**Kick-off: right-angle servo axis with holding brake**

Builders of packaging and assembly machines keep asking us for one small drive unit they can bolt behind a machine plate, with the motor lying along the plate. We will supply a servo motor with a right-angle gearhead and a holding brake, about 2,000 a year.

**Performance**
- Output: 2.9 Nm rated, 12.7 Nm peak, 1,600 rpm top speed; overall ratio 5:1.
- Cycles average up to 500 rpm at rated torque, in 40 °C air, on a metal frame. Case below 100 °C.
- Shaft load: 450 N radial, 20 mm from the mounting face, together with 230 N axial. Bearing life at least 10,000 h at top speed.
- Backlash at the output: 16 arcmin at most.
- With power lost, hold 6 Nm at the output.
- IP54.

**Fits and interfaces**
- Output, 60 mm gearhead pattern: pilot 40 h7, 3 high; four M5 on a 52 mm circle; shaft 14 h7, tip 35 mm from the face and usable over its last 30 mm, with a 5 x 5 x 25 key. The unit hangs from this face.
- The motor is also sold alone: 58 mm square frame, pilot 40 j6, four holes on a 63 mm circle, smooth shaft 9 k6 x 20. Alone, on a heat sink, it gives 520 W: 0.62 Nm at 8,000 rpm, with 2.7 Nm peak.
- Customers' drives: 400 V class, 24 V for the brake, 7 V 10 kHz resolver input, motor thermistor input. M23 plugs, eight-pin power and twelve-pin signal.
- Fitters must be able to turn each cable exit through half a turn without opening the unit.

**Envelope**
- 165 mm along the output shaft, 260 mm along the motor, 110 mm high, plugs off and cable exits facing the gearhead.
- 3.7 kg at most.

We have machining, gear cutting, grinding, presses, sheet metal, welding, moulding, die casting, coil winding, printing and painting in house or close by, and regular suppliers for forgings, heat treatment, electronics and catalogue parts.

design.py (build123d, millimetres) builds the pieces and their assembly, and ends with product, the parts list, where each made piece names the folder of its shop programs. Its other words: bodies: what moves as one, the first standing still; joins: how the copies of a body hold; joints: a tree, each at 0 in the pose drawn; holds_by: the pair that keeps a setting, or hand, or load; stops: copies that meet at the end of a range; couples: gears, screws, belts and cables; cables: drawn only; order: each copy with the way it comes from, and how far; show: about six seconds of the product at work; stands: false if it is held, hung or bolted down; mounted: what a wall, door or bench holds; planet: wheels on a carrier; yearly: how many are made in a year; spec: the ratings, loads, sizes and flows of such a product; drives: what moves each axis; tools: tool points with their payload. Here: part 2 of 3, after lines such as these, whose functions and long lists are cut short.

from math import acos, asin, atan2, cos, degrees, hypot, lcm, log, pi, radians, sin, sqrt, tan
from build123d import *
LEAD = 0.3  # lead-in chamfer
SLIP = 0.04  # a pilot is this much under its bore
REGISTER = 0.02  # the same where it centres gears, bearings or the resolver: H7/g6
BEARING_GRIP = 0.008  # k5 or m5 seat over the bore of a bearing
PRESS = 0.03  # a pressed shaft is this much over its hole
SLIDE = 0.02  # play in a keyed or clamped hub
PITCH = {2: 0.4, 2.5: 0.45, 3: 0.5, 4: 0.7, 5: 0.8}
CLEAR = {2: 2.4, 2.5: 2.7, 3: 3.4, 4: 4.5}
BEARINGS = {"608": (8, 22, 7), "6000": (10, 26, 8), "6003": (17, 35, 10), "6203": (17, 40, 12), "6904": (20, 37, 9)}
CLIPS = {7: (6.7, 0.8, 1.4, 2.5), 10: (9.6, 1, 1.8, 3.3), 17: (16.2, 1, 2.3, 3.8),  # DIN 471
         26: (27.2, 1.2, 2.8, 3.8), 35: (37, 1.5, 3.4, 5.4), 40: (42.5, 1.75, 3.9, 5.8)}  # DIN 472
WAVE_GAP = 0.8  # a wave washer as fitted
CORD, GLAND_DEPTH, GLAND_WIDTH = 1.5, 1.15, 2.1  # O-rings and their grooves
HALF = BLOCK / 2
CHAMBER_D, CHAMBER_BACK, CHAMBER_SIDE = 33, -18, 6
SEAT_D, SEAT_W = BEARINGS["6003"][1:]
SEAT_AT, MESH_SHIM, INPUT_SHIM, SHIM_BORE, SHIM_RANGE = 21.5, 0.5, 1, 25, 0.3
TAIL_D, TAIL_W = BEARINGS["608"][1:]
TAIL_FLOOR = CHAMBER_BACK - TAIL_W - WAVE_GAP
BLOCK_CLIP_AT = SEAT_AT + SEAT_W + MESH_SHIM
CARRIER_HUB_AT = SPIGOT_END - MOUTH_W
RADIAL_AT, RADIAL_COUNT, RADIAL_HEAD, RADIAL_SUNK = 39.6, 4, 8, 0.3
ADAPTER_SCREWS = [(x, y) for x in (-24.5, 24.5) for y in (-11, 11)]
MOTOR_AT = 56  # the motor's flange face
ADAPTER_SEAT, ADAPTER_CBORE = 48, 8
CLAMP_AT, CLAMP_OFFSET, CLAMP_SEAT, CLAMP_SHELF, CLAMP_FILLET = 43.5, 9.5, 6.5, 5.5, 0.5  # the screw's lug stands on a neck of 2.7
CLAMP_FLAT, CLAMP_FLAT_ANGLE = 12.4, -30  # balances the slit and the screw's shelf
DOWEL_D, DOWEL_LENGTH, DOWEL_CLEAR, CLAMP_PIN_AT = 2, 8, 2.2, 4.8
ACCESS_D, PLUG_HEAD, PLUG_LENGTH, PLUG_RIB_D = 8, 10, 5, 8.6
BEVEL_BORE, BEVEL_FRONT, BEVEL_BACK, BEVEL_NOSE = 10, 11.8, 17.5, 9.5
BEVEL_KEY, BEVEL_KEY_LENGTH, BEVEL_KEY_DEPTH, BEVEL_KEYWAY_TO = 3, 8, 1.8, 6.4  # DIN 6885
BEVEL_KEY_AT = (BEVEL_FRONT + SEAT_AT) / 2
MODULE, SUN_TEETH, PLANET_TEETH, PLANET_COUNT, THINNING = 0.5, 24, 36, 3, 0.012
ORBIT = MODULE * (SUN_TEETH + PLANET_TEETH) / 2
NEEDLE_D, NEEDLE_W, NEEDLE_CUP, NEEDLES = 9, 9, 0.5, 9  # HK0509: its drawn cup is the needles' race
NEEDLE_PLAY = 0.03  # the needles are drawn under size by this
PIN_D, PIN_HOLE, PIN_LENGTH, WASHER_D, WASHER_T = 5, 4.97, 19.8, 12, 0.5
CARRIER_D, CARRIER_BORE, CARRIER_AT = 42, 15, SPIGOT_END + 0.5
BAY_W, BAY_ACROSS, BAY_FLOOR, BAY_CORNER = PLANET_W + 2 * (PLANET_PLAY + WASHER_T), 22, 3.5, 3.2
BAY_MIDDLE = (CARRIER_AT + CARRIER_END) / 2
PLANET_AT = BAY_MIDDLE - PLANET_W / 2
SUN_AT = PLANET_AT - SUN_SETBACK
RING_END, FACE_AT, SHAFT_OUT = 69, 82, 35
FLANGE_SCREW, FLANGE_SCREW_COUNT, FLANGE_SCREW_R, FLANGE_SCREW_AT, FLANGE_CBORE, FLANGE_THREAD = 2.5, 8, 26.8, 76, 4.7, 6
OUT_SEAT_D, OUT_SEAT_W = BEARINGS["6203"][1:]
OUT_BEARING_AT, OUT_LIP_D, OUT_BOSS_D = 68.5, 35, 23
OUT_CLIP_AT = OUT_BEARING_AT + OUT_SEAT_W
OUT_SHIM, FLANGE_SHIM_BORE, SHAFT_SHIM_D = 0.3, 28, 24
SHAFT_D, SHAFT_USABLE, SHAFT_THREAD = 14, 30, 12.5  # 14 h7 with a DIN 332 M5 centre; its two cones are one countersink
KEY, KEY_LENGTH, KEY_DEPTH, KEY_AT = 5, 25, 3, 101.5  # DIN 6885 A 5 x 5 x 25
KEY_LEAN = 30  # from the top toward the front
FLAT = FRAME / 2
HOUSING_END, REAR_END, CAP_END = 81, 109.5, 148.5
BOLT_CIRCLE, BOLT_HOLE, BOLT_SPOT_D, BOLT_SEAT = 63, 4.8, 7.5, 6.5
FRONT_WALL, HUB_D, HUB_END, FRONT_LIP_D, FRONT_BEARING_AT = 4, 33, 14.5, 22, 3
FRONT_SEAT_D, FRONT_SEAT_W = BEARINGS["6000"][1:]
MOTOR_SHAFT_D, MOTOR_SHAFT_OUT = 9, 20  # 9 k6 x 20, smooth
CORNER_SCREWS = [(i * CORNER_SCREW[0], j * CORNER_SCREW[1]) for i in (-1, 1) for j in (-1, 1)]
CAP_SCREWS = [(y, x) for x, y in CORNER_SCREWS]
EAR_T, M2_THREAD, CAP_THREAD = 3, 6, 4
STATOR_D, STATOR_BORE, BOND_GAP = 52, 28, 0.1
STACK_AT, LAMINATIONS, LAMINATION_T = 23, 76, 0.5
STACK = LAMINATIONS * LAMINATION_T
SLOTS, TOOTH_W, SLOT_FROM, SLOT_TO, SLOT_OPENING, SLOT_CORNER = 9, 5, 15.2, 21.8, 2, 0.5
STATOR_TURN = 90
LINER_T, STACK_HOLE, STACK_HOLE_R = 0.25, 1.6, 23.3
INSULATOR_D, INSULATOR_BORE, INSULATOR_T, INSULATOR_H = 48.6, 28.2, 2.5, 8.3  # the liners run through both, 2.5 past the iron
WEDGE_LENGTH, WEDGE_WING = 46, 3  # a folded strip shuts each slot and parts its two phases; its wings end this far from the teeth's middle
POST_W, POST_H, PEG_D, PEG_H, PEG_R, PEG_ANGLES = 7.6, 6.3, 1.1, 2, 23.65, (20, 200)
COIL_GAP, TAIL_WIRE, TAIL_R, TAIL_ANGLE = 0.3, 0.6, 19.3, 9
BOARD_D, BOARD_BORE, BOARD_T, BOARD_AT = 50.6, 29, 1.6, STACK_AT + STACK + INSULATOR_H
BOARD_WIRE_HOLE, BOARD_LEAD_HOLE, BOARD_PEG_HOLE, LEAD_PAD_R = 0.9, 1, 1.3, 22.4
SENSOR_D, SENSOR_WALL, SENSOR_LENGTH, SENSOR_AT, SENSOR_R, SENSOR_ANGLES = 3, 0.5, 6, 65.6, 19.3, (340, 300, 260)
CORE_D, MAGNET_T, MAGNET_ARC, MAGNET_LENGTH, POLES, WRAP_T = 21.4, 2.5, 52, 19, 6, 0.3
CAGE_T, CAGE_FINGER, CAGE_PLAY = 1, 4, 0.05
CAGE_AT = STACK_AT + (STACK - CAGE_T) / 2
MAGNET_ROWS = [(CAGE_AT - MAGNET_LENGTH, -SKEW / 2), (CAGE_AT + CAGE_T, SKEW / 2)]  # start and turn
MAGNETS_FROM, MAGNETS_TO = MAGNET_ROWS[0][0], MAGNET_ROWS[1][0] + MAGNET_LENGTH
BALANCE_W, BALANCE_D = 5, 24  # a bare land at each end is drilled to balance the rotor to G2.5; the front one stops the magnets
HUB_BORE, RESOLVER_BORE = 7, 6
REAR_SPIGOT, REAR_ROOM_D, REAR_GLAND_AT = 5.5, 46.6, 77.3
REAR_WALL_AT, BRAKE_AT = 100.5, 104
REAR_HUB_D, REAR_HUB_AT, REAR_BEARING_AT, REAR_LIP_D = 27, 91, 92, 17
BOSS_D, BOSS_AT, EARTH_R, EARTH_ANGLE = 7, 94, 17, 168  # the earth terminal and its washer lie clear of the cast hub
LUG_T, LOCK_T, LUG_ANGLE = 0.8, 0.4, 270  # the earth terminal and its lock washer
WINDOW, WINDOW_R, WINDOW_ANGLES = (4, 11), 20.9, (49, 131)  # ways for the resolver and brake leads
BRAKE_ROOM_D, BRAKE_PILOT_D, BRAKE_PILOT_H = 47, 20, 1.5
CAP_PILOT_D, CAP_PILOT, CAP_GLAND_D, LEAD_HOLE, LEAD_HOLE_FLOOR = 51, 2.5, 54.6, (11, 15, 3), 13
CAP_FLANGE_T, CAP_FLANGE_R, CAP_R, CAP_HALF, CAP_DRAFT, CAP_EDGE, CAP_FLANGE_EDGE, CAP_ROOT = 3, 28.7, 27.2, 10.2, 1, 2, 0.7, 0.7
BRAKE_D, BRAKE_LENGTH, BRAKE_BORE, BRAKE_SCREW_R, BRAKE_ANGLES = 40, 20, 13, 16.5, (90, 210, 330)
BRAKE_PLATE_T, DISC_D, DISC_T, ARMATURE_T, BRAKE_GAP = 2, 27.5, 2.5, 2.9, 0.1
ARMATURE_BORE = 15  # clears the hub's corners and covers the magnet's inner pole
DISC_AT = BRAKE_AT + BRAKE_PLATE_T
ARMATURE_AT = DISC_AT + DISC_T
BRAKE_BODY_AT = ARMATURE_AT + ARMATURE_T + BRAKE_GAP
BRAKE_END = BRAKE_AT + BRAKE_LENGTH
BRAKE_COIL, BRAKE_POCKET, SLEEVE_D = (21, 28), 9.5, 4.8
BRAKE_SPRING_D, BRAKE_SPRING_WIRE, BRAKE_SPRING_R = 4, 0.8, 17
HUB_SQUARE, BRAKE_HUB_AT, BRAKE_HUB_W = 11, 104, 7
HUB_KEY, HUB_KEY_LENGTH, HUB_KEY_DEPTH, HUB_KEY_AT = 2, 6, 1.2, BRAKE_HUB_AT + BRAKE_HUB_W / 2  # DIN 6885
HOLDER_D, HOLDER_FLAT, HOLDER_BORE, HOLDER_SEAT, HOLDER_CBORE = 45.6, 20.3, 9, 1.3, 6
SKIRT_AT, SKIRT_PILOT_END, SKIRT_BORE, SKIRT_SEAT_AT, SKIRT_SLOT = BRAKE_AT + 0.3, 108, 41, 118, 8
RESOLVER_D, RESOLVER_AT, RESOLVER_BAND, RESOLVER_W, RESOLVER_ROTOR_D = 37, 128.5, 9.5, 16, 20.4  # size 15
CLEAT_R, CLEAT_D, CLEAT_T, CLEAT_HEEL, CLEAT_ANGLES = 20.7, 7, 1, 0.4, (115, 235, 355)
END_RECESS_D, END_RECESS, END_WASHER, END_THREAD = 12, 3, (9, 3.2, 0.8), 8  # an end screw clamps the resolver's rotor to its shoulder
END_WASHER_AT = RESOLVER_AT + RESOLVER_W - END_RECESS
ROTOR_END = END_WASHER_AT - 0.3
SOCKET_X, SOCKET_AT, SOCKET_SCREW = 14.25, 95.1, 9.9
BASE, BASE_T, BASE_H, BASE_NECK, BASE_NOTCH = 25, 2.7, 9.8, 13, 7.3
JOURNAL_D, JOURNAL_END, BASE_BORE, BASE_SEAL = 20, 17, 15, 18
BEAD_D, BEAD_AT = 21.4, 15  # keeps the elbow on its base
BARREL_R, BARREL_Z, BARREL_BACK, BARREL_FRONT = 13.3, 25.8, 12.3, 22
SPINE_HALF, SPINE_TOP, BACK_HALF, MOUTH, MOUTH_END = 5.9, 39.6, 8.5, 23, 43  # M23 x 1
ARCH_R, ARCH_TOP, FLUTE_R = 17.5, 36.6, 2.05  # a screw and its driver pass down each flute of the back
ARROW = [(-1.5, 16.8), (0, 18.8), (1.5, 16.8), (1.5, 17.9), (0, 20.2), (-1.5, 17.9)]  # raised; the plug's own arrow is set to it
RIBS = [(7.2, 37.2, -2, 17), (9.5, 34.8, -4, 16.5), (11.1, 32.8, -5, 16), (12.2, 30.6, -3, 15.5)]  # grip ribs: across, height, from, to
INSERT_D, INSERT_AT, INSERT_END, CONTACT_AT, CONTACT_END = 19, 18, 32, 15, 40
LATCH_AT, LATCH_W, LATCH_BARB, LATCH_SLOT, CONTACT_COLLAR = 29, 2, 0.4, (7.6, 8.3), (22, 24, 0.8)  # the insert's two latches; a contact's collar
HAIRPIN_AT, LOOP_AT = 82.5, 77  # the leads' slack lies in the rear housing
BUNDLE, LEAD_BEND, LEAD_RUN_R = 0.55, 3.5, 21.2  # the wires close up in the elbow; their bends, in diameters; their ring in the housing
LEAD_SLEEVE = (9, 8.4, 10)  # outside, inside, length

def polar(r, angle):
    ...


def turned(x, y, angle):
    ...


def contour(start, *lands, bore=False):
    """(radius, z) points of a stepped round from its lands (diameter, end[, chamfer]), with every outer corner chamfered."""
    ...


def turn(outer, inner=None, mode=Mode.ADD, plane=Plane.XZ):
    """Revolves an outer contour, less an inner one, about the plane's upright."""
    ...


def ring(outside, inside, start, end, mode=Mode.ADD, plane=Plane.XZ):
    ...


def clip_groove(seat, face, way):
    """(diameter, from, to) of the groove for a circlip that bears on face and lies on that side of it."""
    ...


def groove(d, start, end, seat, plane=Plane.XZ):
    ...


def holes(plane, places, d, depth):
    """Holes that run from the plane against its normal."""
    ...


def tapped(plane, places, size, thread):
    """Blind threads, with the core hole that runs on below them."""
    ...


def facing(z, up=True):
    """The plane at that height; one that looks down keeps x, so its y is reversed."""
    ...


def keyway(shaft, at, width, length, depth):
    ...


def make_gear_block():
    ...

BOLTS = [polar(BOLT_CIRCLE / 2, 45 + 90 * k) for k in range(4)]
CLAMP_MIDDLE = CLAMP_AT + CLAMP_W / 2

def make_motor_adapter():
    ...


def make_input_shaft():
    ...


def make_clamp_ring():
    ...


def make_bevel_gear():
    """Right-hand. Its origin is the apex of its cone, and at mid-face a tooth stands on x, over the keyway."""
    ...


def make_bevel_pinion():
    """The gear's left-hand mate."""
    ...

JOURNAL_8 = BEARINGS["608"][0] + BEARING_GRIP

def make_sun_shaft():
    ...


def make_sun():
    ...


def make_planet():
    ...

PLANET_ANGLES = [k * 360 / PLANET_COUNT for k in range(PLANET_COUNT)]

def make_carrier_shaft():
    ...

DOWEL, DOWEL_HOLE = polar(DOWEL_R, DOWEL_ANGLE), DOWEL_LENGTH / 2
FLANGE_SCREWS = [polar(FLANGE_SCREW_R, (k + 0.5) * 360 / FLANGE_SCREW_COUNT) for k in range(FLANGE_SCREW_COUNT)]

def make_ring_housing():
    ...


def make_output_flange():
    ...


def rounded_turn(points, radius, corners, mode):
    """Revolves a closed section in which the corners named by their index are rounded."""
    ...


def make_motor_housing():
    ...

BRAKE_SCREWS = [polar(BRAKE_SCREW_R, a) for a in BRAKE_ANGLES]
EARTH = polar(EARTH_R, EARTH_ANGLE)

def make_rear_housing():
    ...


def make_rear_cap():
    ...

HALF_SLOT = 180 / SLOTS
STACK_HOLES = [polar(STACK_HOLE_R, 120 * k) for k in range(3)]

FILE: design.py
def slot_corners(inset):
    """Corners of the slot that lies on x, between two parallel-sided teeth."""
    near, far, flank = SLOT_FROM + inset, SLOT_TO - inset, TOOTH_W / 2 + inset
    low = [turned(u, flank, -HALF_SLOT) for u in (near, far)]
    on_axis = [(u / cos(radians(HALF_SLOT)), 0) for u in (near, far)]
    return [on_axis[0], *low, on_axis[1], *[(x, -y) for x, y in low[::-1]]]


def slot_face(inset, opening=True):
    with BuildSketch() as slot:
        Polygon(*slot_corners(inset), align=None)
        fillet([v for v in slot.vertices() if abs(v.Y) > 1], SLOT_CORNER - inset)
        if opening:
            with Locations((SLOT_FROM, 0)):
                Rectangle(5, SLOT_OPENING)
    return slot.sketch


def make_stator_lamination():
    slot = slot_face(0)
    with BuildPart() as lamination:
        with BuildSketch():
            Circle((STATOR_D - BOND_GAP) / 2)
            Circle(STATOR_BORE / 2, mode=Mode.SUBTRACT)
            with PolarLocations(0, SLOTS, HALF_SLOT):
                add(slot, mode=Mode.SUBTRACT)
            with Locations(*STACK_HOLES):
                Circle(STACK_HOLE / 2, mode=Mode.SUBTRACT)
        extrude(amount=LAMINATION_T)
    return lamination.part


def make_slot_liner():
    outer, inner = slot_face(0, False), slot_face(LINER_T)
    with BuildPart() as liner:
        with BuildSketch():
            add(outer)
            add(inner, mode=Mode.SUBTRACT)
        extrude(amount=STACK + 2 * INSULATOR_T)
    return liner.part


def make_slot_wedge():
    """Folded to a T: its wings lie under the tooth tips, and its doubled stem stands between the coils."""
    tips, lean = SLOT_FROM + LINER_T, radians(HALF_SLOT)
    stem = [((u - LINER_T * sin(lean)) / cos(lean), -LINER_T) for u in (tips + LINER_T, SLOT_TO - COIL_GAP)]
    half = [*[turned(u, WEDGE_WING, -HALF_SLOT) for u in (tips, tips + LINER_T)], *stem]
    with BuildPart() as wedge:
        with BuildSketch():
            Polygon((tips / cos(lean), 0), *half, *[(x, -y) for x, y in half[::-1]], align=None)
        extrude(amount=WEDGE_LENGTH)
    return wedge.part


def make_end_insulator():
    slot, wall = slot_face(0), 23
    up = (Align.CENTER, Align.CENTER, Align.MIN)
    with BuildPart() as insulator:
        turn([(INSULATOR_D / 2, 0), (INSULATOR_D / 2 - 0.08, INSULATOR_H)], [(INSULATOR_BORE / 2, 0), (INSULATOR_BORE / 2, INSULATOR_T), (wall, INSULATOR_T), (wall + 0.08, INSULATOR_H)])
        with BuildSketch():
            with PolarLocations(0, SLOTS, HALF_SLOT):
                add(slot)
        extrude(amount=INSULATOR_T, mode=Mode.SUBTRACT)
        with BuildSketch(facing(INSULATOR_T)):  # posts keep the end turns out of the bore
            with PolarLocations(SLOT_FROM - 0.55, SLOTS):
                Rectangle(1, POST_W)
        extrude(amount=POST_H - INSULATOR_T, taper=0.8)
        with Locations(*[(*polar(PEG_R, a), INSULATOR_H) for a in PEG_ANGLES]):  # pegs for the wiring board
            Cylinder(PEG_D / 2, PEG_H, align=up)
        with Locations(*[(x, y, -PEG_H) for x, y in STACK_HOLES]):  # pegs into the stack
            Cylinder(STACK_HOLE / 2 - 0.1, PEG_H, align=up)
    return insulator.part


def make_stator_coil():
    """130 turns on the tooth that lies on x; z = 0 is the middle of the stack."""
    # The turns are drawn as one solid
    half_w, half_l = TOOTH_W / 2 + LINER_T, STACK / 2 + INSULATOR_T
    with BuildPart() as coil:
        for u in (SLOT_FROM + LINER_T + COIL_GAP, SLOT_TO - COIL_GAP):
            build = u * tan(radians(HALF_SLOT)) - COIL_GAP - half_w
            with BuildSketch(Plane.YZ.offset(u)):
                RectangleRounded(2 * (half_w + build), 2 * (half_l + build), build)
        loft(ruled=True)
        with BuildSketch(Plane.YZ):
            Rectangle(2 * half_w, 2 * half_l)
        extrude(amount=STATOR_D, mode=Mode.SUBTRACT)
        with BuildSketch(facing(half_l + 1)):  # start and end of the wire
            with Locations(polar(TAIL_R, -TAIL_ANGLE), polar(TAIL_R, TAIL_ANGLE)):
                Circle(TAIL_WIRE / 2)
        extrude(amount=INSULATOR_H - INSULATOR_T + BOARD_T - 0.4)
    return coil.part


COIL_PADS = [polar(TAIL_R, 2 * HALF_SLOT * k + side * TAIL_ANGLE) for k in range(SLOTS) for side in (-1, 1)]
LEAD_PADS = [polar(LEAD_PAD_R, 2 * HALF_SLOT * k - TAIL_ANGLE) for k in range(3)]
SENSORS = [polar(SENSOR_R, a) for a in SENSOR_ANGLES]
BOARD_HOLES = [(polar(PEG_R, a), BOARD_PEG_HOLE) for a in PEG_ANGLES] + [(p, SENSOR_D + 0.1) for p in SENSORS]


def make_wiring_board():
    with BuildPart() as board:
        ring(BOARD_D, BOARD_BORE, 0, BOARD_T)
        holes(facing(BOARD_T), COIL_PADS, BOARD_WIRE_HOLE, BOARD_T)
        holes(facing(BOARD_T), LEAD_PADS, BOARD_LEAD_HOLE, BOARD_T)
        for place, d in BOARD_HOLES:
            holes(facing(BOARD_T), [place], d, BOARD_T)
    return board.part


def make_thermistor(sleeve=False):
    """The bead, or the closed sleeve round it."""
    with BuildPart() as sensor:
        for r, mode in [(SENSOR_D / 2, Mode.ADD)] * sleeve + [(SENSOR_D / 2 - SENSOR_WALL, Mode.SUBTRACT if sleeve else Mode.ADD)]:
            rounded_turn([(0, SENSOR_D / 2 - r), (r, SENSOR_D / 2 - r), (r, SENSOR_LENGTH), (0, SENSOR_LENGTH)], r - 0.1, (1,), mode)
    return sensor.part


ROTOR_OUTER = contour(-MOTOR_SHAFT_OUT, (MOTOR_SHAFT_D, 0, 0.5), (BEARINGS["6000"][0] + BEARING_GRIP, FRONT_BEARING_AT + FRONT_SEAT_W), (13.6, MAGNETS_FROM - BALANCE_W),
                      (BALANCE_D, MAGNETS_FROM), (CORE_D, MAGNETS_TO + BALANCE_W), (11.5, REAR_BEARING_AT), (JOURNAL_8, BRAKE_HUB_AT, 0.2),
                      (HUB_BORE - SLIDE, RESOLVER_AT, 0.1), (RESOLVER_BORE - SLIDE, ROTOR_END))
ROTOR_GROOVE = clip_groove(10, FRONT_BEARING_AT, -1)
HUB_GROOVE = clip_groove(HUB_BORE, BRAKE_HUB_AT + BRAKE_HUB_W, 1)
END_CENTRE_D = 3.6  # countersink of the end thread


def make_rotor_shaft():
    with BuildPart() as shaft:
        turn(ROTOR_OUTER)
        groove(*ROTOR_GROOVE, 10)
        groove(*HUB_GROOVE, HUB_BORE)
        keyway(HUB_BORE, HUB_KEY_AT, HUB_KEY, HUB_KEY_LENGTH, HUB_KEY_DEPTH)
        tapped(facing(ROTOR_END), [(0, 0)], 3, END_THREAD)
        turn([(1.2, ROTOR_END - (END_CENTRE_D / 2 - 1.2) / tan(radians(30))), (END_CENTRE_D / 2, ROTOR_END)], mode=Mode.SUBTRACT)
    return shaft.part


CAGE_BORE, CAGE_D = CORE_D + 2 * CAGE_PLAY, CORE_D + 2 * MAGNET_T - 0.4


def make_magnet_cage():
    """A ring between the two rows, with a finger in each gap of each row."""
    slope = tan(radians(180 / POLES - MAGNET_ARC / 2))
    flank = [(r, r * slope - CAGE_PLAY) for r in (CAGE_BORE / 2 + 0.05, CAGE_D / 2 - 0.1)]
    with BuildPart() as cage:
        ring(CAGE_D, CAGE_BORE, 0, CAGE_T)
        for (_, angle), z, way in zip(MAGNET_ROWS, (0, CAGE_T), (-1, 1)):
            with BuildSketch(facing(z)):
                with PolarLocations(0, POLES, angle + 180 / POLES):
                    Polygon(*[(x, -y) for x, y in flank], *flank[::-1], align=None)
            extrude(amount=way * CAGE_FINGER, taper=0.8)
    return cage.part


def make_rotor_magnet():
    with BuildPart() as magnet:
        with BuildSketch(Plane.XZ.rotated((0, 0, -MAGNET_ARC / 2))):
            with Locations((CORE_D / 2, 0)):
                Rectangle(MAGNET_T, MAGNET_LENGTH, align=(Align.MIN, Align.MIN))
        revolve(axis=Axis.Z, revolution_arc=MAGNET_ARC)
    return magnet.part


def make_ring(outside, inside, length):
    """Any plain ring: shims, washers, sleeves, the magnets' wrap."""
    with BuildPart() as plain:
        ring(outside, inside, 0, length)
    return plain.part


# ================================================================ brake and resolver
SPRING_PLACES = [polar(BRAKE_SPRING_R, a + 60) for a in BRAKE_ANGLES]
CLEATS = [polar(CLEAT_R, a) for a in CLEAT_ANGLES]
CLEAT_AT = RESOLVER_AT + RESOLVER_BAND
HOLDER_END = CLEAT_AT - CLEAT_HEEL
HOLDER_OUTER = contour(SKIRT_AT, (BRAKE_ROOM_D - REGISTER, SKIRT_PILOT_END), (HOLDER_D, HOLDER_END))
HOLDER_INNER = contour(SKIRT_AT, (SKIRT_BORE, SKIRT_SEAT_AT), (BRAKE_D + SLIP, BRAKE_END, 0.5), (HOLDER_BORE, RESOLVER_AT - 1, 0), (RESOLVER_D - 3, RESOLVER_AT, 0), (RESOLVER_D, HOLDER_END), bore=True)
HOLDER_SCREWS_AT = BRAKE_END + HOLDER_SEAT


def make_resolver_holder():
    with BuildPart() as holder:
        turn(HOLDER_OUTER, HOLDER_INNER)
        holes(facing(HOLDER_END), BRAKE_SCREWS, HOLDER_CBORE, HOLDER_END - HOLDER_SCREWS_AT)
        holes(facing(HOLDER_END), BRAKE_SCREWS, CLEAR[3], HOLDER_END - BRAKE_END)
        tapped(facing(HOLDER_END), CLEATS, 2, M2_THREAD)
        with BuildSketch(facing(BRAKE_END)):  # the resolver's leads pass this flat
            with PolarLocations(HOLDER_FLAT, 1, WINDOW_ANGLES[0]):
                Rectangle(HOLDER_D, HOLDER_D, align=(Align.MIN, Align.CENTER))
        extrude(amount=HOLDER_END - BRAKE_END, mode=Mode.SUBTRACT)
        with BuildSketch(facing(SKIRT_AT)):  # slots for the leads
            for angle in WINDOW_ANGLES:
                with PolarLocations(HOLDER_D / 2, 1, angle):
                    Rectangle(SKIRT_SLOT + 2, SKIRT_SLOT)
        extrude(amount=BRAKE_END - SKIRT_AT, mode=Mode.SUBTRACT)
    return holder.part


def make_brake_plate():
    with BuildPart() as plate:
        ring(BRAKE_D, BRAKE_PILOT_D, 0, BRAKE_PLATE_T)
        with BuildSketch(facing(BRAKE_PLATE_T)):
            with Locations(*BRAKE_SCREWS):
                Circle(SLEEVE_D / 2)
        extrude(amount=BRAKE_BODY_AT - DISC_AT)
        holes(facing(BRAKE_BODY_AT - BRAKE_AT), BRAKE_SCREWS, 3.2, BRAKE_BODY_AT - BRAKE_AT)
    return plate.part


def make_brake_armature():
    with BuildPart() as armature:
        ring(BRAKE_D, ARMATURE_BORE, 0, ARMATURE_T)
        holes(facing(ARMATURE_T), BRAKE_SCREWS, SLEEVE_D + 0.2, ARMATURE_T)
    return armature.part

def make_brake_magnet():
    length = BRAKE_END - BRAKE_BODY_AT
    with BuildPart() as magnet:
        ring(BRAKE_D, BRAKE_BORE, 0, length)
        ring(*BRAKE_COIL[::-1], 0, BRAKE_POCKET, Mode.SUBTRACT)
        holes(facing(length), BRAKE_SCREWS, 3.2, length)
        holes(facing(0, up=False), [(x, -y) for x, y in SPRING_PLACES], BRAKE_SPRING_D + 0.2, BRAKE_POCKET)
        with BuildSketch():  # way for the coil's leads
            with PolarLocations(BRAKE_SCREW_R, 1, WINDOW_ANGLES[1]):
                Rectangle(9, 3.5)
        extrude(amount=BRAKE_POCKET, mode=Mode.SUBTRACT)
    return magnet.part


def make_brake_disc():
    with BuildPart() as disc:
        with BuildSketch():
            Circle(DISC_D / 2)
            RectangleRounded(HUB_SQUARE + 0.04, HUB_SQUARE + 0.04, 1.5, mode=Mode.SUBTRACT)
        extrude(amount=DISC_T)
    return disc.part


def make_brake_hub():
    with BuildPart() as hub:
        with BuildSketch():
            RectangleRounded(HUB_SQUARE, HUB_SQUARE, 1.5)
            Rectangle(HUB_BORE / 2 + 1, HUB_KEY, align=(Align.MIN, Align.CENTER), mode=Mode.SUBTRACT)
        extrude(amount=BRAKE_HUB_W)
        turn(contour(0, (HUB_BORE, BRAKE_HUB_W), bore=True), mode=Mode.SUBTRACT)
    return hub.part


def make_resolver_stator():
    with BuildPart() as stator:
        turn(contour(0, (RESOLVER_D - REGISTER, RESOLVER_BAND), (RESOLVER_D - 4, RESOLVER_W, 1)), contour(0, (RESOLVER_ROTOR_D + 0.6, RESOLVER_W), bore=True))
        for start, end in ((0, 2), (7.5, 10.5)):  # beside the wound core
            ring(RESOLVER_ROTOR_D + 3, RESOLVER_ROTOR_D, start, end, Mode.SUBTRACT)
    return stator.part


def make_resolver_rotor():
    """Wound core, then the rotary transformer."""
    with BuildPart() as rotor:
        turn(contour(0, (RESOLVER_ROTOR_D - 3, 2, 0.8), (RESOLVER_ROTOR_D, 7.5), (RESOLVER_ROTOR_D - 3, 10.5), (RESOLVER_ROTOR_D, RESOLVER_W)),
             contour(0, (RESOLVER_BORE, RESOLVER_W - END_RECESS, 0.1), (END_RECESS_D, RESOLVER_W), bore=True))
    return rotor.part


def make_resolver_cleat():
    with BuildPart() as cleat:
        ring(CLEAT_D, 2.2, -CLEAT_HEEL, CLEAT_T)
        with Locations((1.2, 0, 0)):  # its toe bears on the resolver, its heel on the holder
            Box(CLEAT_D, CLEAT_D, CLEAT_HEEL, align=(Align.MAX, Align.CENTER, Align.MAX), mode=Mode.SUBTRACT)
        split(bisect_by=Plane((2.2, 0, 0), z_dir=(-1, 0, 0)))
    return cleat.part


def make_earth_lug():
    with BuildPart() as lug:
        with BuildSketch():
            Circle(2.8)
            Rectangle(6, 2.6, align=(Align.MIN, Align.CENTER))
            Circle(1.6, mode=Mode.SUBTRACT)
        extrude(amount=LUG_T)
        with BuildSketch(Plane.YZ.offset(3.6)):
            with Locations((0, 1.3)):
                Circle(1.2)
        extrude(amount=3.4)
    return lug.part


# ================================================================ connectors
BASE_SCREWS = [(i * SOCKET_SCREW, j * SOCKET_SCREW) for i in (-1, 1) for j in (-1, 1)]
BARREL = Plane((0, 0, BARREL_Z), (1, 0, 0), (0, 0, 1))  # sections of the barrel: radius, then length
POWER_PINS = [(*polar(5.6, a), 2) for a in (0, 300, 240, 180)] + [(*polar(5.8, a), 1) for a in (74, 106, 42, 138)]  # contacts 1 to 4, A to D
# In the 8-pin M23 power insert contact 2 is the earth; it mates first and is bonded to the shell, but is drawn like the others
PIN_U, PIN_EARTH, PIN_W, PIN_V = POWER_PINS[:4]
SIGNAL_PINS = [(*polar(6.3, 90 + 40 * k), 1) for k in range(9)] + [(*polar(2.5, 30 + 120 * k), 1) for k in range(3)]


def make_connector_base():
    with BuildPart() as base:
        with BuildSketch():
            RectangleRounded(BASE, BASE, 2.6)
        extrude(amount=BASE_H)
        turn([(BASE / 2, BASE_H), (BASE, BASE_H - BASE / 4)], [(BASE, BASE_H)], Mode.SUBTRACT)
        turn(contour(BASE_T, (BASE - 0.4, BASE_NECK), (JOURNAL_D - SLIP, BEAD_AT), (BEAD_D - SLIP, JOURNAL_END, 0.1)))
        with BuildSketch(facing(BASE_T)):  # notches for the screws
            with Locations(*[(i * (BASE_NOTCH + 5), j * (BASE_NOTCH + 5)) for i in (-1, 1) for j in (-1, 1)]):
                RectangleRounded(10, 10, 2.6)
        extrude(amount=BASE_NECK - BASE_T, mode=Mode.SUBTRACT)
        holes(facing(JOURNAL_END), [(0, 0)], BASE_BORE, JOURNAL_END)
        holes(facing(BASE_T), BASE_SCREWS, CLEAR[2], BASE_T)
        ring(BASE_SEAL + CORD + GLAND_WIDTH, BASE_SEAL + CORD - GLAND_WIDTH, 0, GLAND_DEPTH, Mode.SUBTRACT)
    return base.part


def make_elbow(thread_end, flats):
    """The swivelling shell; its mouth points along y."""
    back, shoulder = Plane.XZ.offset(BARREL_BACK), BARREL_Z + 8.2
    with BuildPart() as elbow:
        with BuildSketch(back) as section:  # barrel and spine
            with Locations((0, BARREL_Z)):
                Circle(BARREL_R)
            spine = [(10.3, shoulder), (SPINE_HALF + 1.9, SPINE_TOP - 2.9), (SPINE_HALF, SPINE_TOP)]
            Polygon(*spine, *[(-x, z) for x, z in spine[::-1]], align=None)
            fillet(section.vertices().group_by(Axis.Y)[-1], 1)
        extrude(amount=-BARREL_BACK - BARREL_FRONT)
        for x, z, start, end in RIBS:
            for side in (-1, 1):
                turn(contour(start, (1.1, end, 0.4)), plane=Plane((side * x, 0, z), (1, 0, 0), (0, 0, 1)))
        # The back: a brow that steps in and slants forward over an arch, and a flute at each side
        turn([(ARCH_R, -BARREL_BACK), (ARCH_R, -BARREL_BACK + 1.1), (ARCH_R + 8, -BARREL_BACK + 2.5)], [(ARCH_R + 8, -BARREL_BACK)], Mode.SUBTRACT,
             Plane((0, 0, ARCH_TOP - ARCH_R), (1, 0, 0), (0, 0, 1)))
        with BuildSketch():
            for side in (-1, 1):
                facets = [(BACK_HALF, -BARREL_BACK), (BACK_HALF + 0.6, -10.6), (11.7, -9.2), (13.6, -4), (15, -4), (15, -BARREL_BACK)]
                Polygon(*[(side * x, y) for x, y in facets][::-side], align=None)
        extrude(amount=shoulder + 0.8, dir=(0, 0, 1), mode=Mode.SUBTRACT)
        turn([(BARREL_R - 1, BARREL_FRONT), (BARREL_R + 3, BARREL_FRONT - 4)], [(BARREL_R + 3, BARREL_FRONT)], Mode.SUBTRACT, BARREL)
        with BuildSketch(facing(BASE_NECK)):  # upright
            Circle(BASE / 2 + 0.3)
            with Locations((0, -BARREL_BACK)):
                Rectangle(BASE, 2, align=(Align.CENTER, Align.MAX), mode=Mode.SUBTRACT)
        extrude(amount=BARREL_Z - BASE_NECK)
        split(bisect_by=facing(BASE_NECK))
        with BuildSketch(back.offset(0.05)):  # the tab and the seam of the back
            with Locations((0, BASE_H + 0.2)):
                Rectangle(3, 3.6, align=(Align.CENTER, Align.MIN))
        extrude(amount=0.7)
        with BuildSketch(back):
            with Locations((0, BASE_NECK)):
                Rectangle(3, 0.6, align=(Align.CENTER, Align.MIN))
            with Locations((0, BARREL_Z - 0.4)):
                SlotOverall(18.6, 0.8, rotation=90)
        extrude(amount=0.3)
        holes(facing(SPINE_TOP), [p for p in BASE_SCREWS if p[1] < 0], 2 * FLUTE_R, SPINE_TOP)
        with BuildSketch(facing(SPINE_TOP)):
            Polygon(*ARROW, align=None)
        extrude(amount=0.25)
        holes(facing(SPINE_TOP), [(0, -6)], 5.6, 0.5)  # rivet
        with Locations((0, -6, SPINE_TOP - 0.5)):
            Cone(1.6, 0.8, 0.4, align=(Align.CENTER, Align.CENTER, Align.MIN))
        root, thread_at = MOUTH / 2 - 0.6, BARREL_FRONT + 8  # the coupling thread is drawn as rings
        crests = [p for y in range(thread_at, thread_end) for p in ((root, y), (MOUTH / 2, y + 0.5))]
        turn([(root, BARREL_FRONT - 1), *crests, (root, thread_end), (root - 0.2, MOUTH_END)], plane=BARREL)
        for angle in flats:  # lanes for a quick-lock plug
            with BuildSketch(Plane.XZ.offset(-thread_at)):
                with Locations((0, BARREL_Z)):
                    with PolarLocations(root + 1.05, 1, angle):
                        Rectangle(2, 7)
            extrude(amount=thread_at - MOUTH_END, mode=Mode.SUBTRACT)
        turn(contour(-7, (INSERT_D - 2, INSERT_AT, 0), (INSERT_D, MOUTH_END), bore=True), mode=Mode.SUBTRACT, plane=BARREL)
        groove(INSERT_D + 2 * LATCH_BARB + 0.1, LATCH_AT, LATCH_AT + LATCH_W, INSERT_D, BARREL)
        turn([(JOURNAL_D / 2, BASE_NECK), (JOURNAL_D / 2, BEAD_AT - SLIP), (BEAD_D / 2, BEAD_AT - SLIP), (BEAD_D / 2, JOURNAL_END), (BASE_BORE / 2, JOURNAL_END), (BASE_BORE / 2, BARREL_Z)], mode=Mode.SUBTRACT)
    return elbow.part


def make_power_elbow():
    return make_elbow(MOUTH_END - 5, (135, 225, 315))


def make_signal_elbow():
    return make_elbow(MOUTH_END - 1, (45, 135, 225, 315))


def contact_outline(d):
    start, end, proud = CONTACT_COLLAR
    return contour(0, (d, start - CONTACT_AT), (d + proud, end - CONTACT_AT, 0), (d, CONTACT_END - CONTACT_AT))


def make_contact(d):
    with BuildPart() as contact:
        turn(contact_outline(d))
    return contact.part


def make_insert(pins):
    """Along z, from its back; the slot keys the plug, and two latches click into the elbow."""
    length, barb_at, r = INSERT_END - INSERT_AT, LATCH_AT - INSERT_AT, INSERT_D / 2
    with BuildPart() as insert:
        with BuildSketch():
            Circle(r)
            with Locations((0, r)):
                Rectangle(2, 2.4, mode=Mode.SUBTRACT)
        extrude(amount=length)
        with BuildSketch(facing(3)):
            with PolarLocations(LATCH_SLOT[0], 2):
                Rectangle(LATCH_SLOT[1] - LATCH_SLOT[0], INSERT_D, align=(Align.MIN, Align.CENTER))
        extrude(amount=length, mode=Mode.SUBTRACT)
        with BuildSketch(Plane.XZ):
            for side in (1, -1):
                barb = [(r - 0.3, barb_at), (r, barb_at), (r + LATCH_BARB, barb_at + LATCH_W), (r - 0.3, barb_at + LATCH_W)]
                Polygon(*[(side * x, z) for x, z in barb][::side], align=None)
        extrude(amount=1, both=True)
        for x, y, d in pins:
            turn(contact_outline(d), mode=Mode.SUBTRACT, plane=Plane((-x, y, CONTACT_AT - INSERT_AT), (1, 0, 0), (0, -1, 0)))
    return insert.part


def make_pin(d, length, lead=LEAD):
    with BuildPart() as pin:
        turn(contour(0, (d, length, lead)))
    return pin.part


# ================================================================ standard parts
def make_bearing(name):
    """Inner ring, and outer ring with its seals."""
    bore, outside, width = BEARINGS[name]
    depth, pitch_r = outside - bore, (outside + bore) / 4
    land, rim, ball = bore + 0.32 * depth, outside - 0.36 * depth, 0.15 * depth
    with BuildPart() as inner:
        turn(contour(0, (land, width, 0)), contour(0, (bore, width), bore=True))
        with Locations((0, 0, width / 2)):
            Torus(pitch_r, ball + 0.03, mode=Mode.SUBTRACT)
    with BuildPart() as outer:
        turn(contour(0, (outside, width)), contour(0, (rim, width, 0)))
        for z in (LEAD, width - LEAD - 0.6):
            ring(rim, land + 0.5, z, z + 0.6)
        with Locations((0, 0, width / 2)):
            Torus(pitch_r, ball)  # the row of balls is one ring, fast to the outer race
    return inner.part, outer.part


def make_circlip(seat):
    d, thickness, back, lug = CLIPS[seat]
    way = 1 if d < seat else -1
    with BuildPart() as clip:
        with BuildSketch():
            rounds = [((0, 0), d / 2), ((-way * back / 4, 0), d / 2 + way * 0.75 * back)][::-way]
            for (place, r), mode in zip(rounds, (Mode.ADD, Mode.SUBTRACT)):
                with Locations(place):
                    Circle(r, mode=mode)
            eye = d / 2 + way * (lug / 2 + 0.1)
            eyes = [polar(eye, side * degrees((lug / 2 + 0.7) / eye)) for side in (-1, 1)]
            with Locations(*eyes):
                Circle(lug / 2 - 0.15)
                Circle(lug / 5, mode=Mode.SUBTRACT)
            Rectangle(d, 2.2, align=(Align.MIN, Align.CENTER), mode=Mode.SUBTRACT)
        extrude(amount=thickness)
    return clip.part


def make_key(size, length):
    """Lies along z; its underside is on x = 0."""
    with BuildPart() as key:
        with BuildSketch(Plane((0, 0, 0), (0, 0, 1), (1, 0, 0))):
            SlotOverall(length, size)
        extrude(amount=size)
        chamfer(key.edges().group_by(Axis.X)[-1], 0.2)
    return key.part


def star_socket(top, size, depth):
    with BuildSketch(facing(top)) as star:
        Circle(size / 2)
        with PolarLocations(0.55 * size, 6):
            Circle(0.19 * size, mode=Mode.SUBTRACT)
    extrude(star.sketch, -depth, mode=Mode.SUBTRACT)


def make_screw(size, length, star=False):
    """ISO 4762, or ISO 14579 with a star socket."""
    head, key = {2: (3.8, 1.5), 2.5: (4.5, 2), 3: (5.5, 2.5), 4: (7, 3)}[size]
    with BuildPart() as screw:
        turn([(0.38 * size, -length), (size / 2, 0.12 * size - length), (size / 2, 0), (head / 2, 0), (head / 2, 0.9 * size), (head / 2 - 0.1 * size, size)])
        if star:
            star_socket(size, 0.9 * size, size / 2)
        else:
            with BuildSketch(facing(size)):
                RegularPolygon(key / 2, 6, major_radius=False)
            extrude(amount=-0.55 * size, mode=Mode.SUBTRACT)
    return screw.part


def make_radial_screw():
    """DIN 7991 M4 x 10 with a star socket; its origin is the top of its head."""
    with BuildPart() as screw:
        turn([(1.6, -10), (2, -9.6), (2, 2 - RADIAL_HEAD / 2), (RADIAL_HEAD / 2, 0)])
        star_socket(0, 3.9, 1.5)
    return screw.part


def make_lock_washer():
    """DIN 6797 A 3.2, pressed flat."""
    with BuildPart() as washer:
        with BuildSketch():
            Circle(3)
            Circle(1.6, mode=Mode.SUBTRACT)
            with PolarLocations(3, 6):
                Rectangle(1.4, 1, mode=Mode.SUBTRACT)
        extrude(amount=LOCK_T)
    return washer.part


def make_o_ring(bore):
    with BuildPart() as seal:
        Torus((bore + CORD) / 2, CORD / 2)
    return seal.part


def make_needle_bearing():
    """Drawn cup, cage and needles as one piece."""
    race = NEEDLE_D - 2 * NEEDLE_CUP
    needle = (race - PIN_D) / 2
    with BuildPart() as cup:
        turn(contour(0, (NEEDLE_D, NEEDLE_W)), contour(0, (PIN_D + 0.5, NEEDLE_W, 0)))
        with BuildSketch(facing(1.5)):
            with PolarLocations((race - needle) / 2 + NEEDLE_PLAY, NEEDLES):
                Circle(needle / 2)
        extrude(amount=NEEDLE_W - 3)
    return cup.part


def make_spring_pin():
    """ISO 8752, 2.3 across when free; it is drawn closed up, a little into its hole."""
    with BuildPart() as pin:
        turn(contour(0, (DOWEL_D + PRESS, DOWEL_LENGTH, 0.2)), contour(0, (DOWEL_D - 0.8, DOWEL_LENGTH, 0)))
        Box(DOWEL_D, 0.2, DOWEL_LENGTH, align=(Align.MIN, Align.CENTER, Align.MIN), mode=Mode.SUBTRACT)
    return pin.part


def make_wave_washer():
    """Three waves, pressed to the gap behind the floating bearing."""
    thickness, mean, width, steps = 0.25, 9.7, 2.2, 36
    rise = [(WAVE_GAP - thickness) * min(max(0.5 + 0.6 * cos(6 * pi * k / steps), 0), 1) for k in range(steps + 1)]
    corners = [[(*polar(mean + dr, 360 * k / steps), rise[k] + dz) for dr, dz in ((-width / 2, 0), (width / 2, 0), (width / 2, thickness), (-width / 2, thickness))] for k in range(steps + 1)]
    sections = [Face(Wire.make_polygon(c)) for c in corners]
    with BuildPart() as washer:
        loft(sections[: steps // 2 + 1], ruled=True)
        loft(sections[steps // 2:], ruled=True)
    return washer.part


def make_access_plug():
    with BuildPart() as plug:
        root = ACCESS_D / 2 - 0.1
        ribs = [p for z in (-PLUG_LENGTH, -PLUG_LENGTH / 2) for p in ((root, z), (PLUG_RIB_D / 2, z + 1.2), (root, z + 1.6))]
        turn([*ribs, (root, 0), *contour(0, (PLUG_HEAD, 0.8, 0.2))])
        holes(facing(-PLUG_LENGTH, up=False), [(0, 0)], ACCESS_D - 3, PLUG_LENGTH - 0.4)
    return plug.part


# ================================================================ places
OUTPUT = Location(Plane((0, 0, HALF), (0, 0, 1), (1, 0, 0)))  # z along the output shaft, x up
INPUT = Location(Plane((0, 0, HALF), (1, 0, 0), (0, -1, 0)))  # z toward the motor's rear, y up
MOTOR = INPUT * Pos(0, 0, MOTOR_AT)
STATOR = MOTOR * Rot(0, 0, STATOR_TURN)
CARRIER = OUTPUT * Rot(0, 0, KEY_LEAN)
WHEEL = OUTPUT * Rot(0, 0, 270)  # a gap faces the pinion's tooth
SOCKETS = [Pos(side * SOCKET_X, -MOTOR_AT - SOCKET_AT, HALF + FLAT) for side in (-1, 1)]  # power, signal
TO_MOUTH = Location(Plane((0, 0, BARREL_Z), (-1, 0, 0), (0, 1, 0)))
FLIP = Rot(180, 0, 0)


def at(z, place=(0, 0)):
    return Pos(*place, z)


def wire(corners, d, colour, first="frame"):
    """A wire with a bend at each corner; it starts on the first body."""
    runs = [(b - a).normalized() for a, b in zip(corners, corners[1:])]
    points = [(corners[0], runs[0])]
    for corner, come, go in zip(corners[1:], runs, runs[1:]):
        reach = LEAD_BEND * d * tan(radians(come.get_angle(go)) / 2)
        points += [(corner - come * reach, come), (corner + go * reach, go)] if reach > 1 else [(corner, (come + go).normalized())]
    points.append((corners[-1], runs[-1]))
    return {"d": d, "finish": f"{colour} plastic", "through": [[first if k < 3 else "frame", [round(v, 2) for v in p], [round(v, 3) for v in run]] for k, (p, run) in enumerate(points)]}


def lead(socket, pin, way, d, colour):
    """A wire from the tail of a contact, down the elbow and the pad, then along corners given in the motor's frame."""
    x, y = pin[:2]
    top = [Vector(x, CONTACT_AT, BARREL_Z + y), Vector(BUNDLE * x, -BUNDLE * y, BARREL_Z + y), Vector(BUNDLE * x, -BUNDLE * y, 0)]
    return wire([(SOCKETS[socket] * Pos(p)).position for p in top] + [(MOTOR * Pos(p)).position for p in way], d, colour, ("power elbow", "signal elbow")[socket])


def below(socket, pin):
    """x and z at which a contact's wire comes through the pad."""
    return (2 * socket - 1) * SOCKET_X + BUNDLE * pin[0], SOCKET_AT + BUNDLE * pin[1]


def looped(socket, pin, r, z, to, way):
    """Corners down into the rear housing, forward to z, and one way round the shaft at radius r to the angle to."""
    x, down = below(socket, pin)
    y = sqrt(LEAD_RUN_R**2 - x**2)
    start = degrees(atan2(y, x)) + way * 35
    sweep = (way * (to - start) - 180) % 360 + 180
    steps = round(sweep / 30)
    return [(x, y, down), (x, y, z + 1.5), *[(*polar(r, start + way * sweep * k / steps), z + 1.5 * (1 - k / steps)) for k in range(steps + 1)]]


def to_stator(socket, pin, place, end, r, z, d, colour):
    """A turn of slack round the shaft, then onto the wiring board or a thermistor."""
    x, y = turned(*place, STATOR_TURN)
    return lead(socket, pin, [*looped(socket, pin, r, z, degrees(atan2(y, x)) - 35, 1), (x, y, z), (x, y, end)], d, colour)


def to_rear(socket, pin, across, end, r, d, colour):
    """A hairpin of slack, then through the rear wall's window, along the brake, and inward to a winding at radius r."""
    angle, z, out = WINDOW_ANGLES[1 - socket], below(socket, pin)[1], LEAD_RUN_R - 1.4
    way = [(out, z), (out, HAIRPIN_AT), (out - 2.7 * LEAD_BEND * d, HAIRPIN_AT), (LEAD_RUN_R, BRAKE_AT - 1.5), (LEAD_RUN_R, end), (sqrt(r * r - across**2), end)]
    return lead(socket, pin, [(*turned(u, across, angle), z) for u, z in way], d, colour)


def sensor_tail(k, side):
    """Where one of its two wires leaves a thermistor."""
    return turned(SENSOR_R, side * 0.45, SENSOR_ANGLES[k])


def sensor_link(k):
    """The wire from one thermistor to the next."""
    top, ends = SENSOR_AT + SENSOR_LENGTH, (sensor_tail(k, -1), sensor_tail(k + 1, 1))
    return wire([(STATOR * at(z, ends[n])).position for n, z in ((0, top), (0, top + 3.2), (1, top + 3.2), (1, top))], 0.8, "white")


def names(piece, count=1, first=1):
    return [f"{piece}-{k}" for k in range(first, first + count)]


def put(copies, way=None, travel=0, **more):
    step = {"put": [copies] if isinstance(copies, str) else copies, **more}
    return {**step, "from": way, "travel": travel} if way else step


def bearing(name, k):
    return [f"Bearing {name} inner-{k}", f"Bearing {name} outer-{k}"]


def made(folder, material, finish):
    return {"folder": folder, "material": material, "finish": finish}


def bought(name, material, finish, grams, **more):
    return {"bought": name, "material": material, "finish": finish, "grams": grams, **more}


def thread(d, start, end):
    return [{"male": True, "d": d, "pitch": PITCH[d], "from": [0, 0, start], "to": [0, 0, end]}]


if __name__ == "__main__":
    b608, b6000, b6003, b6203, b6904 = map(make_bearing, BEARINGS)
    bevel_key, clip_10 = make_key(BEVEL_KEY, BEVEL_KEY_LENGTH), make_circlip(10)
    planet, needles, washer = make_planet(), make_needle_bearing(), make_ring(WASHER_D, PIN_D + 0.1, WASHER_T)
    planet_pin, radial_screw, flange_screw = make_pin(PIN_D, PIN_LENGTH), make_radial_screw(), make_screw(FLANGE_SCREW, 12)
    wedge, bead, bead_sleeve, wave_washer = make_slot_wedge(), make_thermistor(), make_thermistor(sleeve=True), make_wave_washer()
    lamination, liner, insulator, coil, magnet = make_stator_lamination(), make_slot_liner(), make_end_insulator(), make_stator_coil(), make_rotor_magnet()
    m4x16, m3x30, m2x6 = make_screw(4, 16), make_screw(3, 30), make_screw(2, 6)
    corner_screw, cap_screw = make_screw(2, 8, star=True), make_screw(2, 6, star=True)
    base, base_seal, cleat = make_connector_base(), make_o_ring(BASE_SEAL), make_resolver_cleat()
    brake_spring = make_ring(BRAKE_SPRING_D, BRAKE_SPRING_D - 2 * BRAKE_SPRING_WIRE, BRAKE_POCKET + BRAKE_GAP)
    contacts = {d: make_contact(d) for d in (1, 2)}
    on_6003 = [INPUT * at(SEAT_AT), INPUT * at(SEAT_AT + SEAT_W), WHEEL * at(SEAT_AT)]
    on_608 = [MOTOR * at(REAR_BEARING_AT), WHEEL * at(CHAMBER_BACK - TAIL_W)]
    on_planets = [CARRIER * Rot(0, 0, a) * Pos(ORBIT, 0, 0) for a in PLANET_ANGLES]
    assembly = Compound(children=[
        Pos(0, 0, HALF) * make_gear_block(),  # Gear block-1
        INPUT * make_motor_adapter(),  # Motor adapter-1
        *[INPUT * at(ADAPTER_SEAT, p) * m4x16 for p in ADAPTER_SCREWS],  # Adapter screw
        INPUT * at(CLAMP_MIDDLE, (-CLAMP_OFFSET, HALF)) * Rot(-90, 0, 0) * make_access_plug(),  # Access plug-1
        INPUT * make_input_shaft(),  # Input shaft-1
        INPUT * at(CLAMP_AT) * make_clamp_ring(),  # Clamp ring-1
        INPUT * at(CLAMP_MIDDLE, (-CLAMP_OFFSET, CLAMP_SEAT)) * Rot(-90, 0, 0) * m4x16,  # Clamp screw-1
        INPUT * Rot(0, 0, CLAMP_FLAT_ANGLE) * Pos(CLAMP_PIN_AT, 0, CLAMP_MIDDLE) * Rot(0, 90, 0) * make_spring_pin(),  # Clamp pin-1
        INPUT * make_bevel_pinion(),  # Bevel pinion-1
        WHEEL * make_bevel_gear(),  # Bevel gear-1
        *[p * Pos(BEVEL_BORE / 2 - BEVEL_KEY_DEPTH, 0, BEVEL_KEY_AT) * bevel_key for p in (INPUT, WHEEL)],  # Bevel key
        *[p * at(BEVEL_FRONT - CLIPS[10][1]) * clip_10 for p in (INPUT, WHEEL)],  # Gear circlip
        *[p * b6003[0] for p in on_6003],  # Bearing 6003 inner
        *[p * b6003[1] for p in on_6003],  # Bearing 6003 outer
        *[p * b608[0] for p in on_608],  # Bearing 608 inner
        *[p * b608[1] for p in on_608],  # Bearing 608 outer
        INPUT * at(SEAT_AT + 2 * SEAT_W) * make_ring(SEAT_D - 0.1, SHIM_BORE, INPUT_SHIM),  # Input shim-1
        OUTPUT * at(SEAT_AT + SEAT_W) * make_ring(SEAT_D - 0.1, SHIM_BORE, MESH_SHIM),  # Bevel shim-1
        OUTPUT * at(BLOCK_CLIP_AT) * make_circlip(SEAT_D),  # Block circlip-1
        WHEEL * make_sun_shaft(),  # Sun shaft-1
        CARRIER * at(SUN_AT) * make_sun(),  # Sun-1
        *[p * at(PLANET_AT) * Rot(0, 0, 180 / PLANET_TEETH) * planet for p in on_planets],  # Planet
        *[p * at(BAY_MIDDLE - NEEDLE_W / 2) * needles for p in on_planets],  # Needle bearing
        *[p * at(CARRIER_AT) * planet_pin for p in on_planets],  # Planet pin
        *[p * at(z) * washer for z in (BAY_MIDDLE + BAY_W / 2 - WASHER_T, BAY_MIDDLE - BAY_W / 2) for p in on_planets],  # Thrust washer
        CARRIER * make_carrier_shaft(),  # Carrier shaft-1
        CARRIER * Pos(SHAFT_D / 2 - KEY_DEPTH, 0, KEY_AT) * make_key(KEY, KEY_LENGTH),  # Output key-1
        CARRIER * at(OUT_CLIP_AT) * make_ring(SHAFT_SHIM_D, BEARINGS["6203"][0] + 0.1, OUT_SHIM),  # Shaft shim-1
        CARRIER * at(OUT_CLIP_AT + OUT_SHIM) * make_circlip(17),  # Shaft circlip-1
        OUTPUT * at(CARRIER_HUB_AT) * b6904[0],  # Bearing 6904 inner-1
        OUTPUT * at(CARRIER_HUB_AT) * b6904[1],  # Bearing 6904 outer-1
        OUTPUT * at(OUT_BEARING_AT) * b6203[0],  # Bearing 6203 inner-1
        OUTPUT * at(OUT_BEARING_AT) * b6203[1],  # Bearing 6203 outer-1
        OUTPUT * at(OUT_BEARING_AT - OUT_SHIM) * make_ring(OUT_SEAT_D - 0.1, FLANGE_SHIM_BORE, OUT_SHIM),  # Flange shim-1
        OUTPUT * at(OUT_BEARING_AT - OUT_SHIM - CLIPS[OUT_SEAT_D][1]) * make_circlip(OUT_SEAT_D),  # Flange circlip-1
        OUTPUT * make_output_flange(),  # Output flange-1
        OUTPUT * at(RING_END - DOWEL_LENGTH / 2, DOWEL) * make_pin(DOWEL_D, DOWEL_LENGTH, 0.2),  # Flange dowel-1
        *[OUTPUT * at(FLANGE_SCREW_AT, p) * flange_screw for p in FLANGE_SCREWS],  # Flange screw
        OUTPUT * make_ring_housing(),  # Ring housing-1
        *[OUTPUT * Rot(0, 0, k * 360 / RADIAL_COUNT) * Pos(HALF - RADIAL_SUNK, 0, RADIAL_AT) * Rot(0, 90, 0) * radial_screw for k in range(RADIAL_COUNT)],  # Radial screw
        MOTOR * make_motor_housing(),  # Motor housing-1
        *[MOTOR * at(BOLT_SEAT, p) * m4x16 for p in BOLTS],  # Motor screw
        MOTOR * at(FRONT_BEARING_AT) * b6000[0],  # Bearing 6000 inner-1
        MOTOR * at(FRONT_BEARING_AT) * b6000[1],  # Bearing 6000 outer-1
        MOTOR * at(FRONT_BEARING_AT - CLIPS[FRONT_SEAT_D][1]) * make_circlip(FRONT_SEAT_D),  # Housing circlip-1
        MOTOR * at(FRONT_BEARING_AT - CLIPS[10][1]) * clip_10,  # Rotor circlip-1
        *[STATOR * at(STACK_AT + k * LAMINATION_T) * lamination for k in range(LAMINATIONS)],  # Stator lamination
        *[STATOR * Rot(0, 0, (2 * k + 1) * HALF_SLOT) * at(STACK_AT - INSULATOR_T) * liner for k in range(SLOTS)],  # Slot liner
        *[STATOR * Rot(0, 0, (2 * k + 1) * HALF_SLOT) * at(STACK_AT + (STACK - WEDGE_LENGTH) / 2) * wedge for k in range(SLOTS)],  # Slot wedge
        *[p * insulator for p in (STATOR * at(STACK_AT) * FLIP, STATOR * at(STACK_AT + STACK))],  # End insulator
        *[STATOR * Rot(0, 0, 2 * k * HALF_SLOT) * at(STACK_AT + STACK / 2) * coil for k in range(SLOTS)],  # Stator coil
        STATOR * at(BOARD_AT) * make_wiring_board(),  # Wiring board-1

        *[STATOR * at(SENSOR_AT, p) * bead for p in SENSORS],  # Thermistor
        *[STATOR * at(SENSOR_AT, p) * bead_sleeve for p in SENSORS],  # Thermistor sleeve
        MOTOR * make_rotor_shaft(),  # Rotor shaft-1
        MOTOR * at(CAGE_AT) * make_magnet_cage(),  # Magnet cage-1
        *[MOTOR * Rot(0, 0, angle + k * 360 / POLES) * at(z) * magnet for z, angle in MAGNET_ROWS for k in range(POLES)],  # Rotor magnet
        MOTOR * at(MAGNETS_FROM) * make_ring(CORE_D + 2 * (MAGNET_T + WRAP_T), CORE_D + 2 * MAGNET_T, MAGNETS_TO - MAGNETS_FROM),  # Magnet wrap-1
        *[p * wave_washer for p in (MOTOR * at(REAR_BEARING_AT + TAIL_W), OUTPUT * at(TAIL_FLOOR))],  # Wave washer
        MOTOR * make_rear_housing(),  # Rear housing-1
        MOTOR * at(REAR_GLAND_AT + GLAND_WIDTH / 2) * make_o_ring(49.5),  # Housing seal-1
        *[MOTOR * at(HOUSING_END + EAR_T, p) * corner_screw for p in CORNER_SCREWS],  # Corner screw
        MOTOR * at(BOSS_AT, EARTH) * Rot(0, 0, LUG_ANGLE) * FLIP * make_earth_lug(),  # Earth lug-1
        MOTOR * at(BOSS_AT - LUG_T - LOCK_T, EARTH) * make_lock_washer(),  # Earth washer-1
        MOTOR * at(BOSS_AT - LUG_T - LOCK_T, EARTH) * FLIP * make_screw(3, 6),  # Earth screw-1
        MOTOR * at(BRAKE_AT) * make_brake_plate(),  # Brake plate-1
        MOTOR * at(BRAKE_HUB_AT) * make_brake_hub(),  # Brake hub-1
        MOTOR * Pos(HUB_BORE / 2 - HUB_KEY_DEPTH, 0, HUB_KEY_AT) * make_key(HUB_KEY, HUB_KEY_LENGTH),  # Brake key-1
        MOTOR * at(BRAKE_HUB_AT + BRAKE_HUB_W) * make_circlip(HUB_BORE),  # Brake circlip-1
        MOTOR * at(DISC_AT) * make_brake_disc(),  # Brake disc-1
        MOTOR * at(ARMATURE_AT) * make_brake_armature(),  # Brake armature-1
        *[MOTOR * at(BRAKE_BODY_AT - BRAKE_GAP, p) * brake_spring for p in SPRING_PLACES],  # Brake spring
        MOTOR * at(BRAKE_BODY_AT + 0.5) * make_ring(*BRAKE_COIL[::-1], BRAKE_POCKET - 0.5),  # Brake coil-1
        MOTOR * at(BRAKE_BODY_AT) * make_brake_magnet(),  # Brake magnet-1
        MOTOR * make_resolver_holder(),  # Resolver holder-1
        *[MOTOR * at(HOLDER_SCREWS_AT, p) * m3x30 for p in BRAKE_SCREWS],  # Brake screw
        MOTOR * at(RESOLVER_AT) * make_resolver_stator(),  # Resolver stator-1
        MOTOR * at(RESOLVER_AT) * make_resolver_rotor(),  # Resolver rotor-1
        MOTOR * at(END_WASHER_AT) * make_ring(*END_WASHER),  # End washer-1
        MOTOR * at(END_WASHER_AT + END_WASHER[2]) * make_screw(3, 8),  # End screw-1
        *[MOTOR * Rot(0, 0, a) * Pos(CLEAT_R, 0, CLEAT_AT) * cleat for a in CLEAT_ANGLES],  # Resolver cleat
        *[MOTOR * at(CLEAT_AT + CLEAT_T, p) * m2x6 for p in CLEATS],  # Cleat screw
        MOTOR * at(REAR_END - GLAND_DEPTH / 2) * make_o_ring(CAP_PILOT_D),  # Cap seal-1
        MOTOR * make_rear_cap(),  # Rear cap-1
        *[MOTOR * at(REAR_END + CAP_FLANGE_T, p) * cap_screw for p in CAP_SCREWS],  # Cap screw
        *[p * at(GLAND_DEPTH / 2) * base_seal for p in SOCKETS],  # Connector seal
        *[p * make_ring(*LEAD_SLEEVE) for p in SOCKETS],  # Lead sleeve
        SOCKETS[0] * base,  # Power base-1
        SOCKETS[1] * base,  # Signal base-1
        *[s * at(BASE_T, p) * m2x6 for s in SOCKETS for p in BASE_SCREWS],  # Connector screw
        SOCKETS[0] * make_power_elbow(),  # Power elbow-1
        SOCKETS[1] * make_signal_elbow(),  # Signal elbow-1
        SOCKETS[0] * TO_MOUTH * at(INSERT_AT) * make_insert(POWER_PINS),  # Power insert-1
        SOCKETS[1] * TO_MOUTH * at(INSERT_AT) * make_insert(SIGNAL_PINS),  # Signal insert-1
        *[SOCKETS[0] * TO_MOUTH * at(CONTACT_AT, (-x, y)) * contacts[2] for x, y, d in POWER_PINS if d == 2],  # Power contact
        *[SOCKETS[0] * TO_MOUTH * at(CONTACT_AT, (-x, y)) * contacts[1] for x, y, d in POWER_PINS if d == 1],  # Brake contact
        *[SOCKETS[1] * TO_MOUTH * at(CONTACT_AT, (-x, y)) * contacts[1] for x, y, d in SIGNAL_PINS],  # Signal contact
    ])

RIGHT, LEFT, FORWARD, BACK, UP = [1, 0, 0], [-1, 0, 0], [0, 1, 0], [0, -1, 0], [0, 0, 1]
PAINT, BLACK = "#1d1b1e paint", "blackened steel"
BRAKE = "spring-applied holding brake 24 V 8 W, 1.4 N m, diameter 40"
RESOLVER = "frameless two-pole resolver size 15, 7 V 10 kHz, ratio 0.5"
POWER = "M23 angled swivel receptacle with friction detent, power, 8 pins, 630 V 30 A"
SIGNAL = "M23 angled swivel receptacle with friction detent, signal, 12 pins, 160 V 7 A"
THERMISTOR = "triple PTC thermistor DIN 44082 155 C, each bead in a two-layer sleeve for reinforced insulation, tested at 4 kV"
STACKED, COILS, LINERS, WEDGES = names("Stator lamination", LAMINATIONS), names("Stator coil", SLOTS), names("Slot liner", SLOTS), names("Slot wedge", SLOTS)
BEADS, BEAD_SLEEVES = names("Thermistor", len(SENSORS)), names("Thermistor sleeve", len(SENSORS))
MAGNETS, PLANETS = names("Rotor magnet", 2 * POLES), range(1, PLANET_COUNT + 1)
POWER_CONTACTS, SIGNAL_CONTACTS = names("Power contact", 4) + names("Brake contact", 4), names("Signal contact", len(SIGNAL_PINS))
# Duty: the motor's rated point at 8,000 rpm holds on its own heat sink. On the gearhead that is the top speed of a move, and the mean
# input speed stays under 3,000 rpm: 4.7 m/s at the bevel pair, and 70 W of heat at rated torque, which keeps the case under 90 C on a
# metal frame in 40 C air. The drive's I2t limit bounds the peak current, and the thermistors back it.
MOTOR_RATED, MOTOR_PEAK, MOTOR_RPM, EFFICIENCY = 0.62, 2.7, 8000, 0.94
LUG_WAY = [(EARTH[0] + x, EARTH[1] - y, BOSS_AT - z) for x, y, z in ((4.5, 17.5, 5), (0, 11, 1.3), (0, 7, 1.3))]  # the earth lead into its terminal
BAY_WAYS = [[0, *polar(1, 90 + KEY_LEAN + a)] for a in PLANET_ANGLES]

product = {
    "name": "Brake servo motor with right-angle planetary gearhead",
    "yearly": 2000,
    "pieces": {
        "Gear block": made("gear_block", "aluminium 6061-T6", "aluminium"),
        "Motor adapter": made("motor_adapter", "aluminium 6061-T6", "aluminium"),
        "Input shaft": made("input_shaft", "alloy steel 42CrMo4", "steel"),
        "Clamp ring": made("clamp_ring", "alloy steel 42CrMo4", BLACK),
        "Bevel pinion": made("bevel_pinion", "case-hardening steel 16MnCr5", "steel"),
        "Bevel gear": made("bevel_gear", "case-hardening steel 16MnCr5", "steel"),
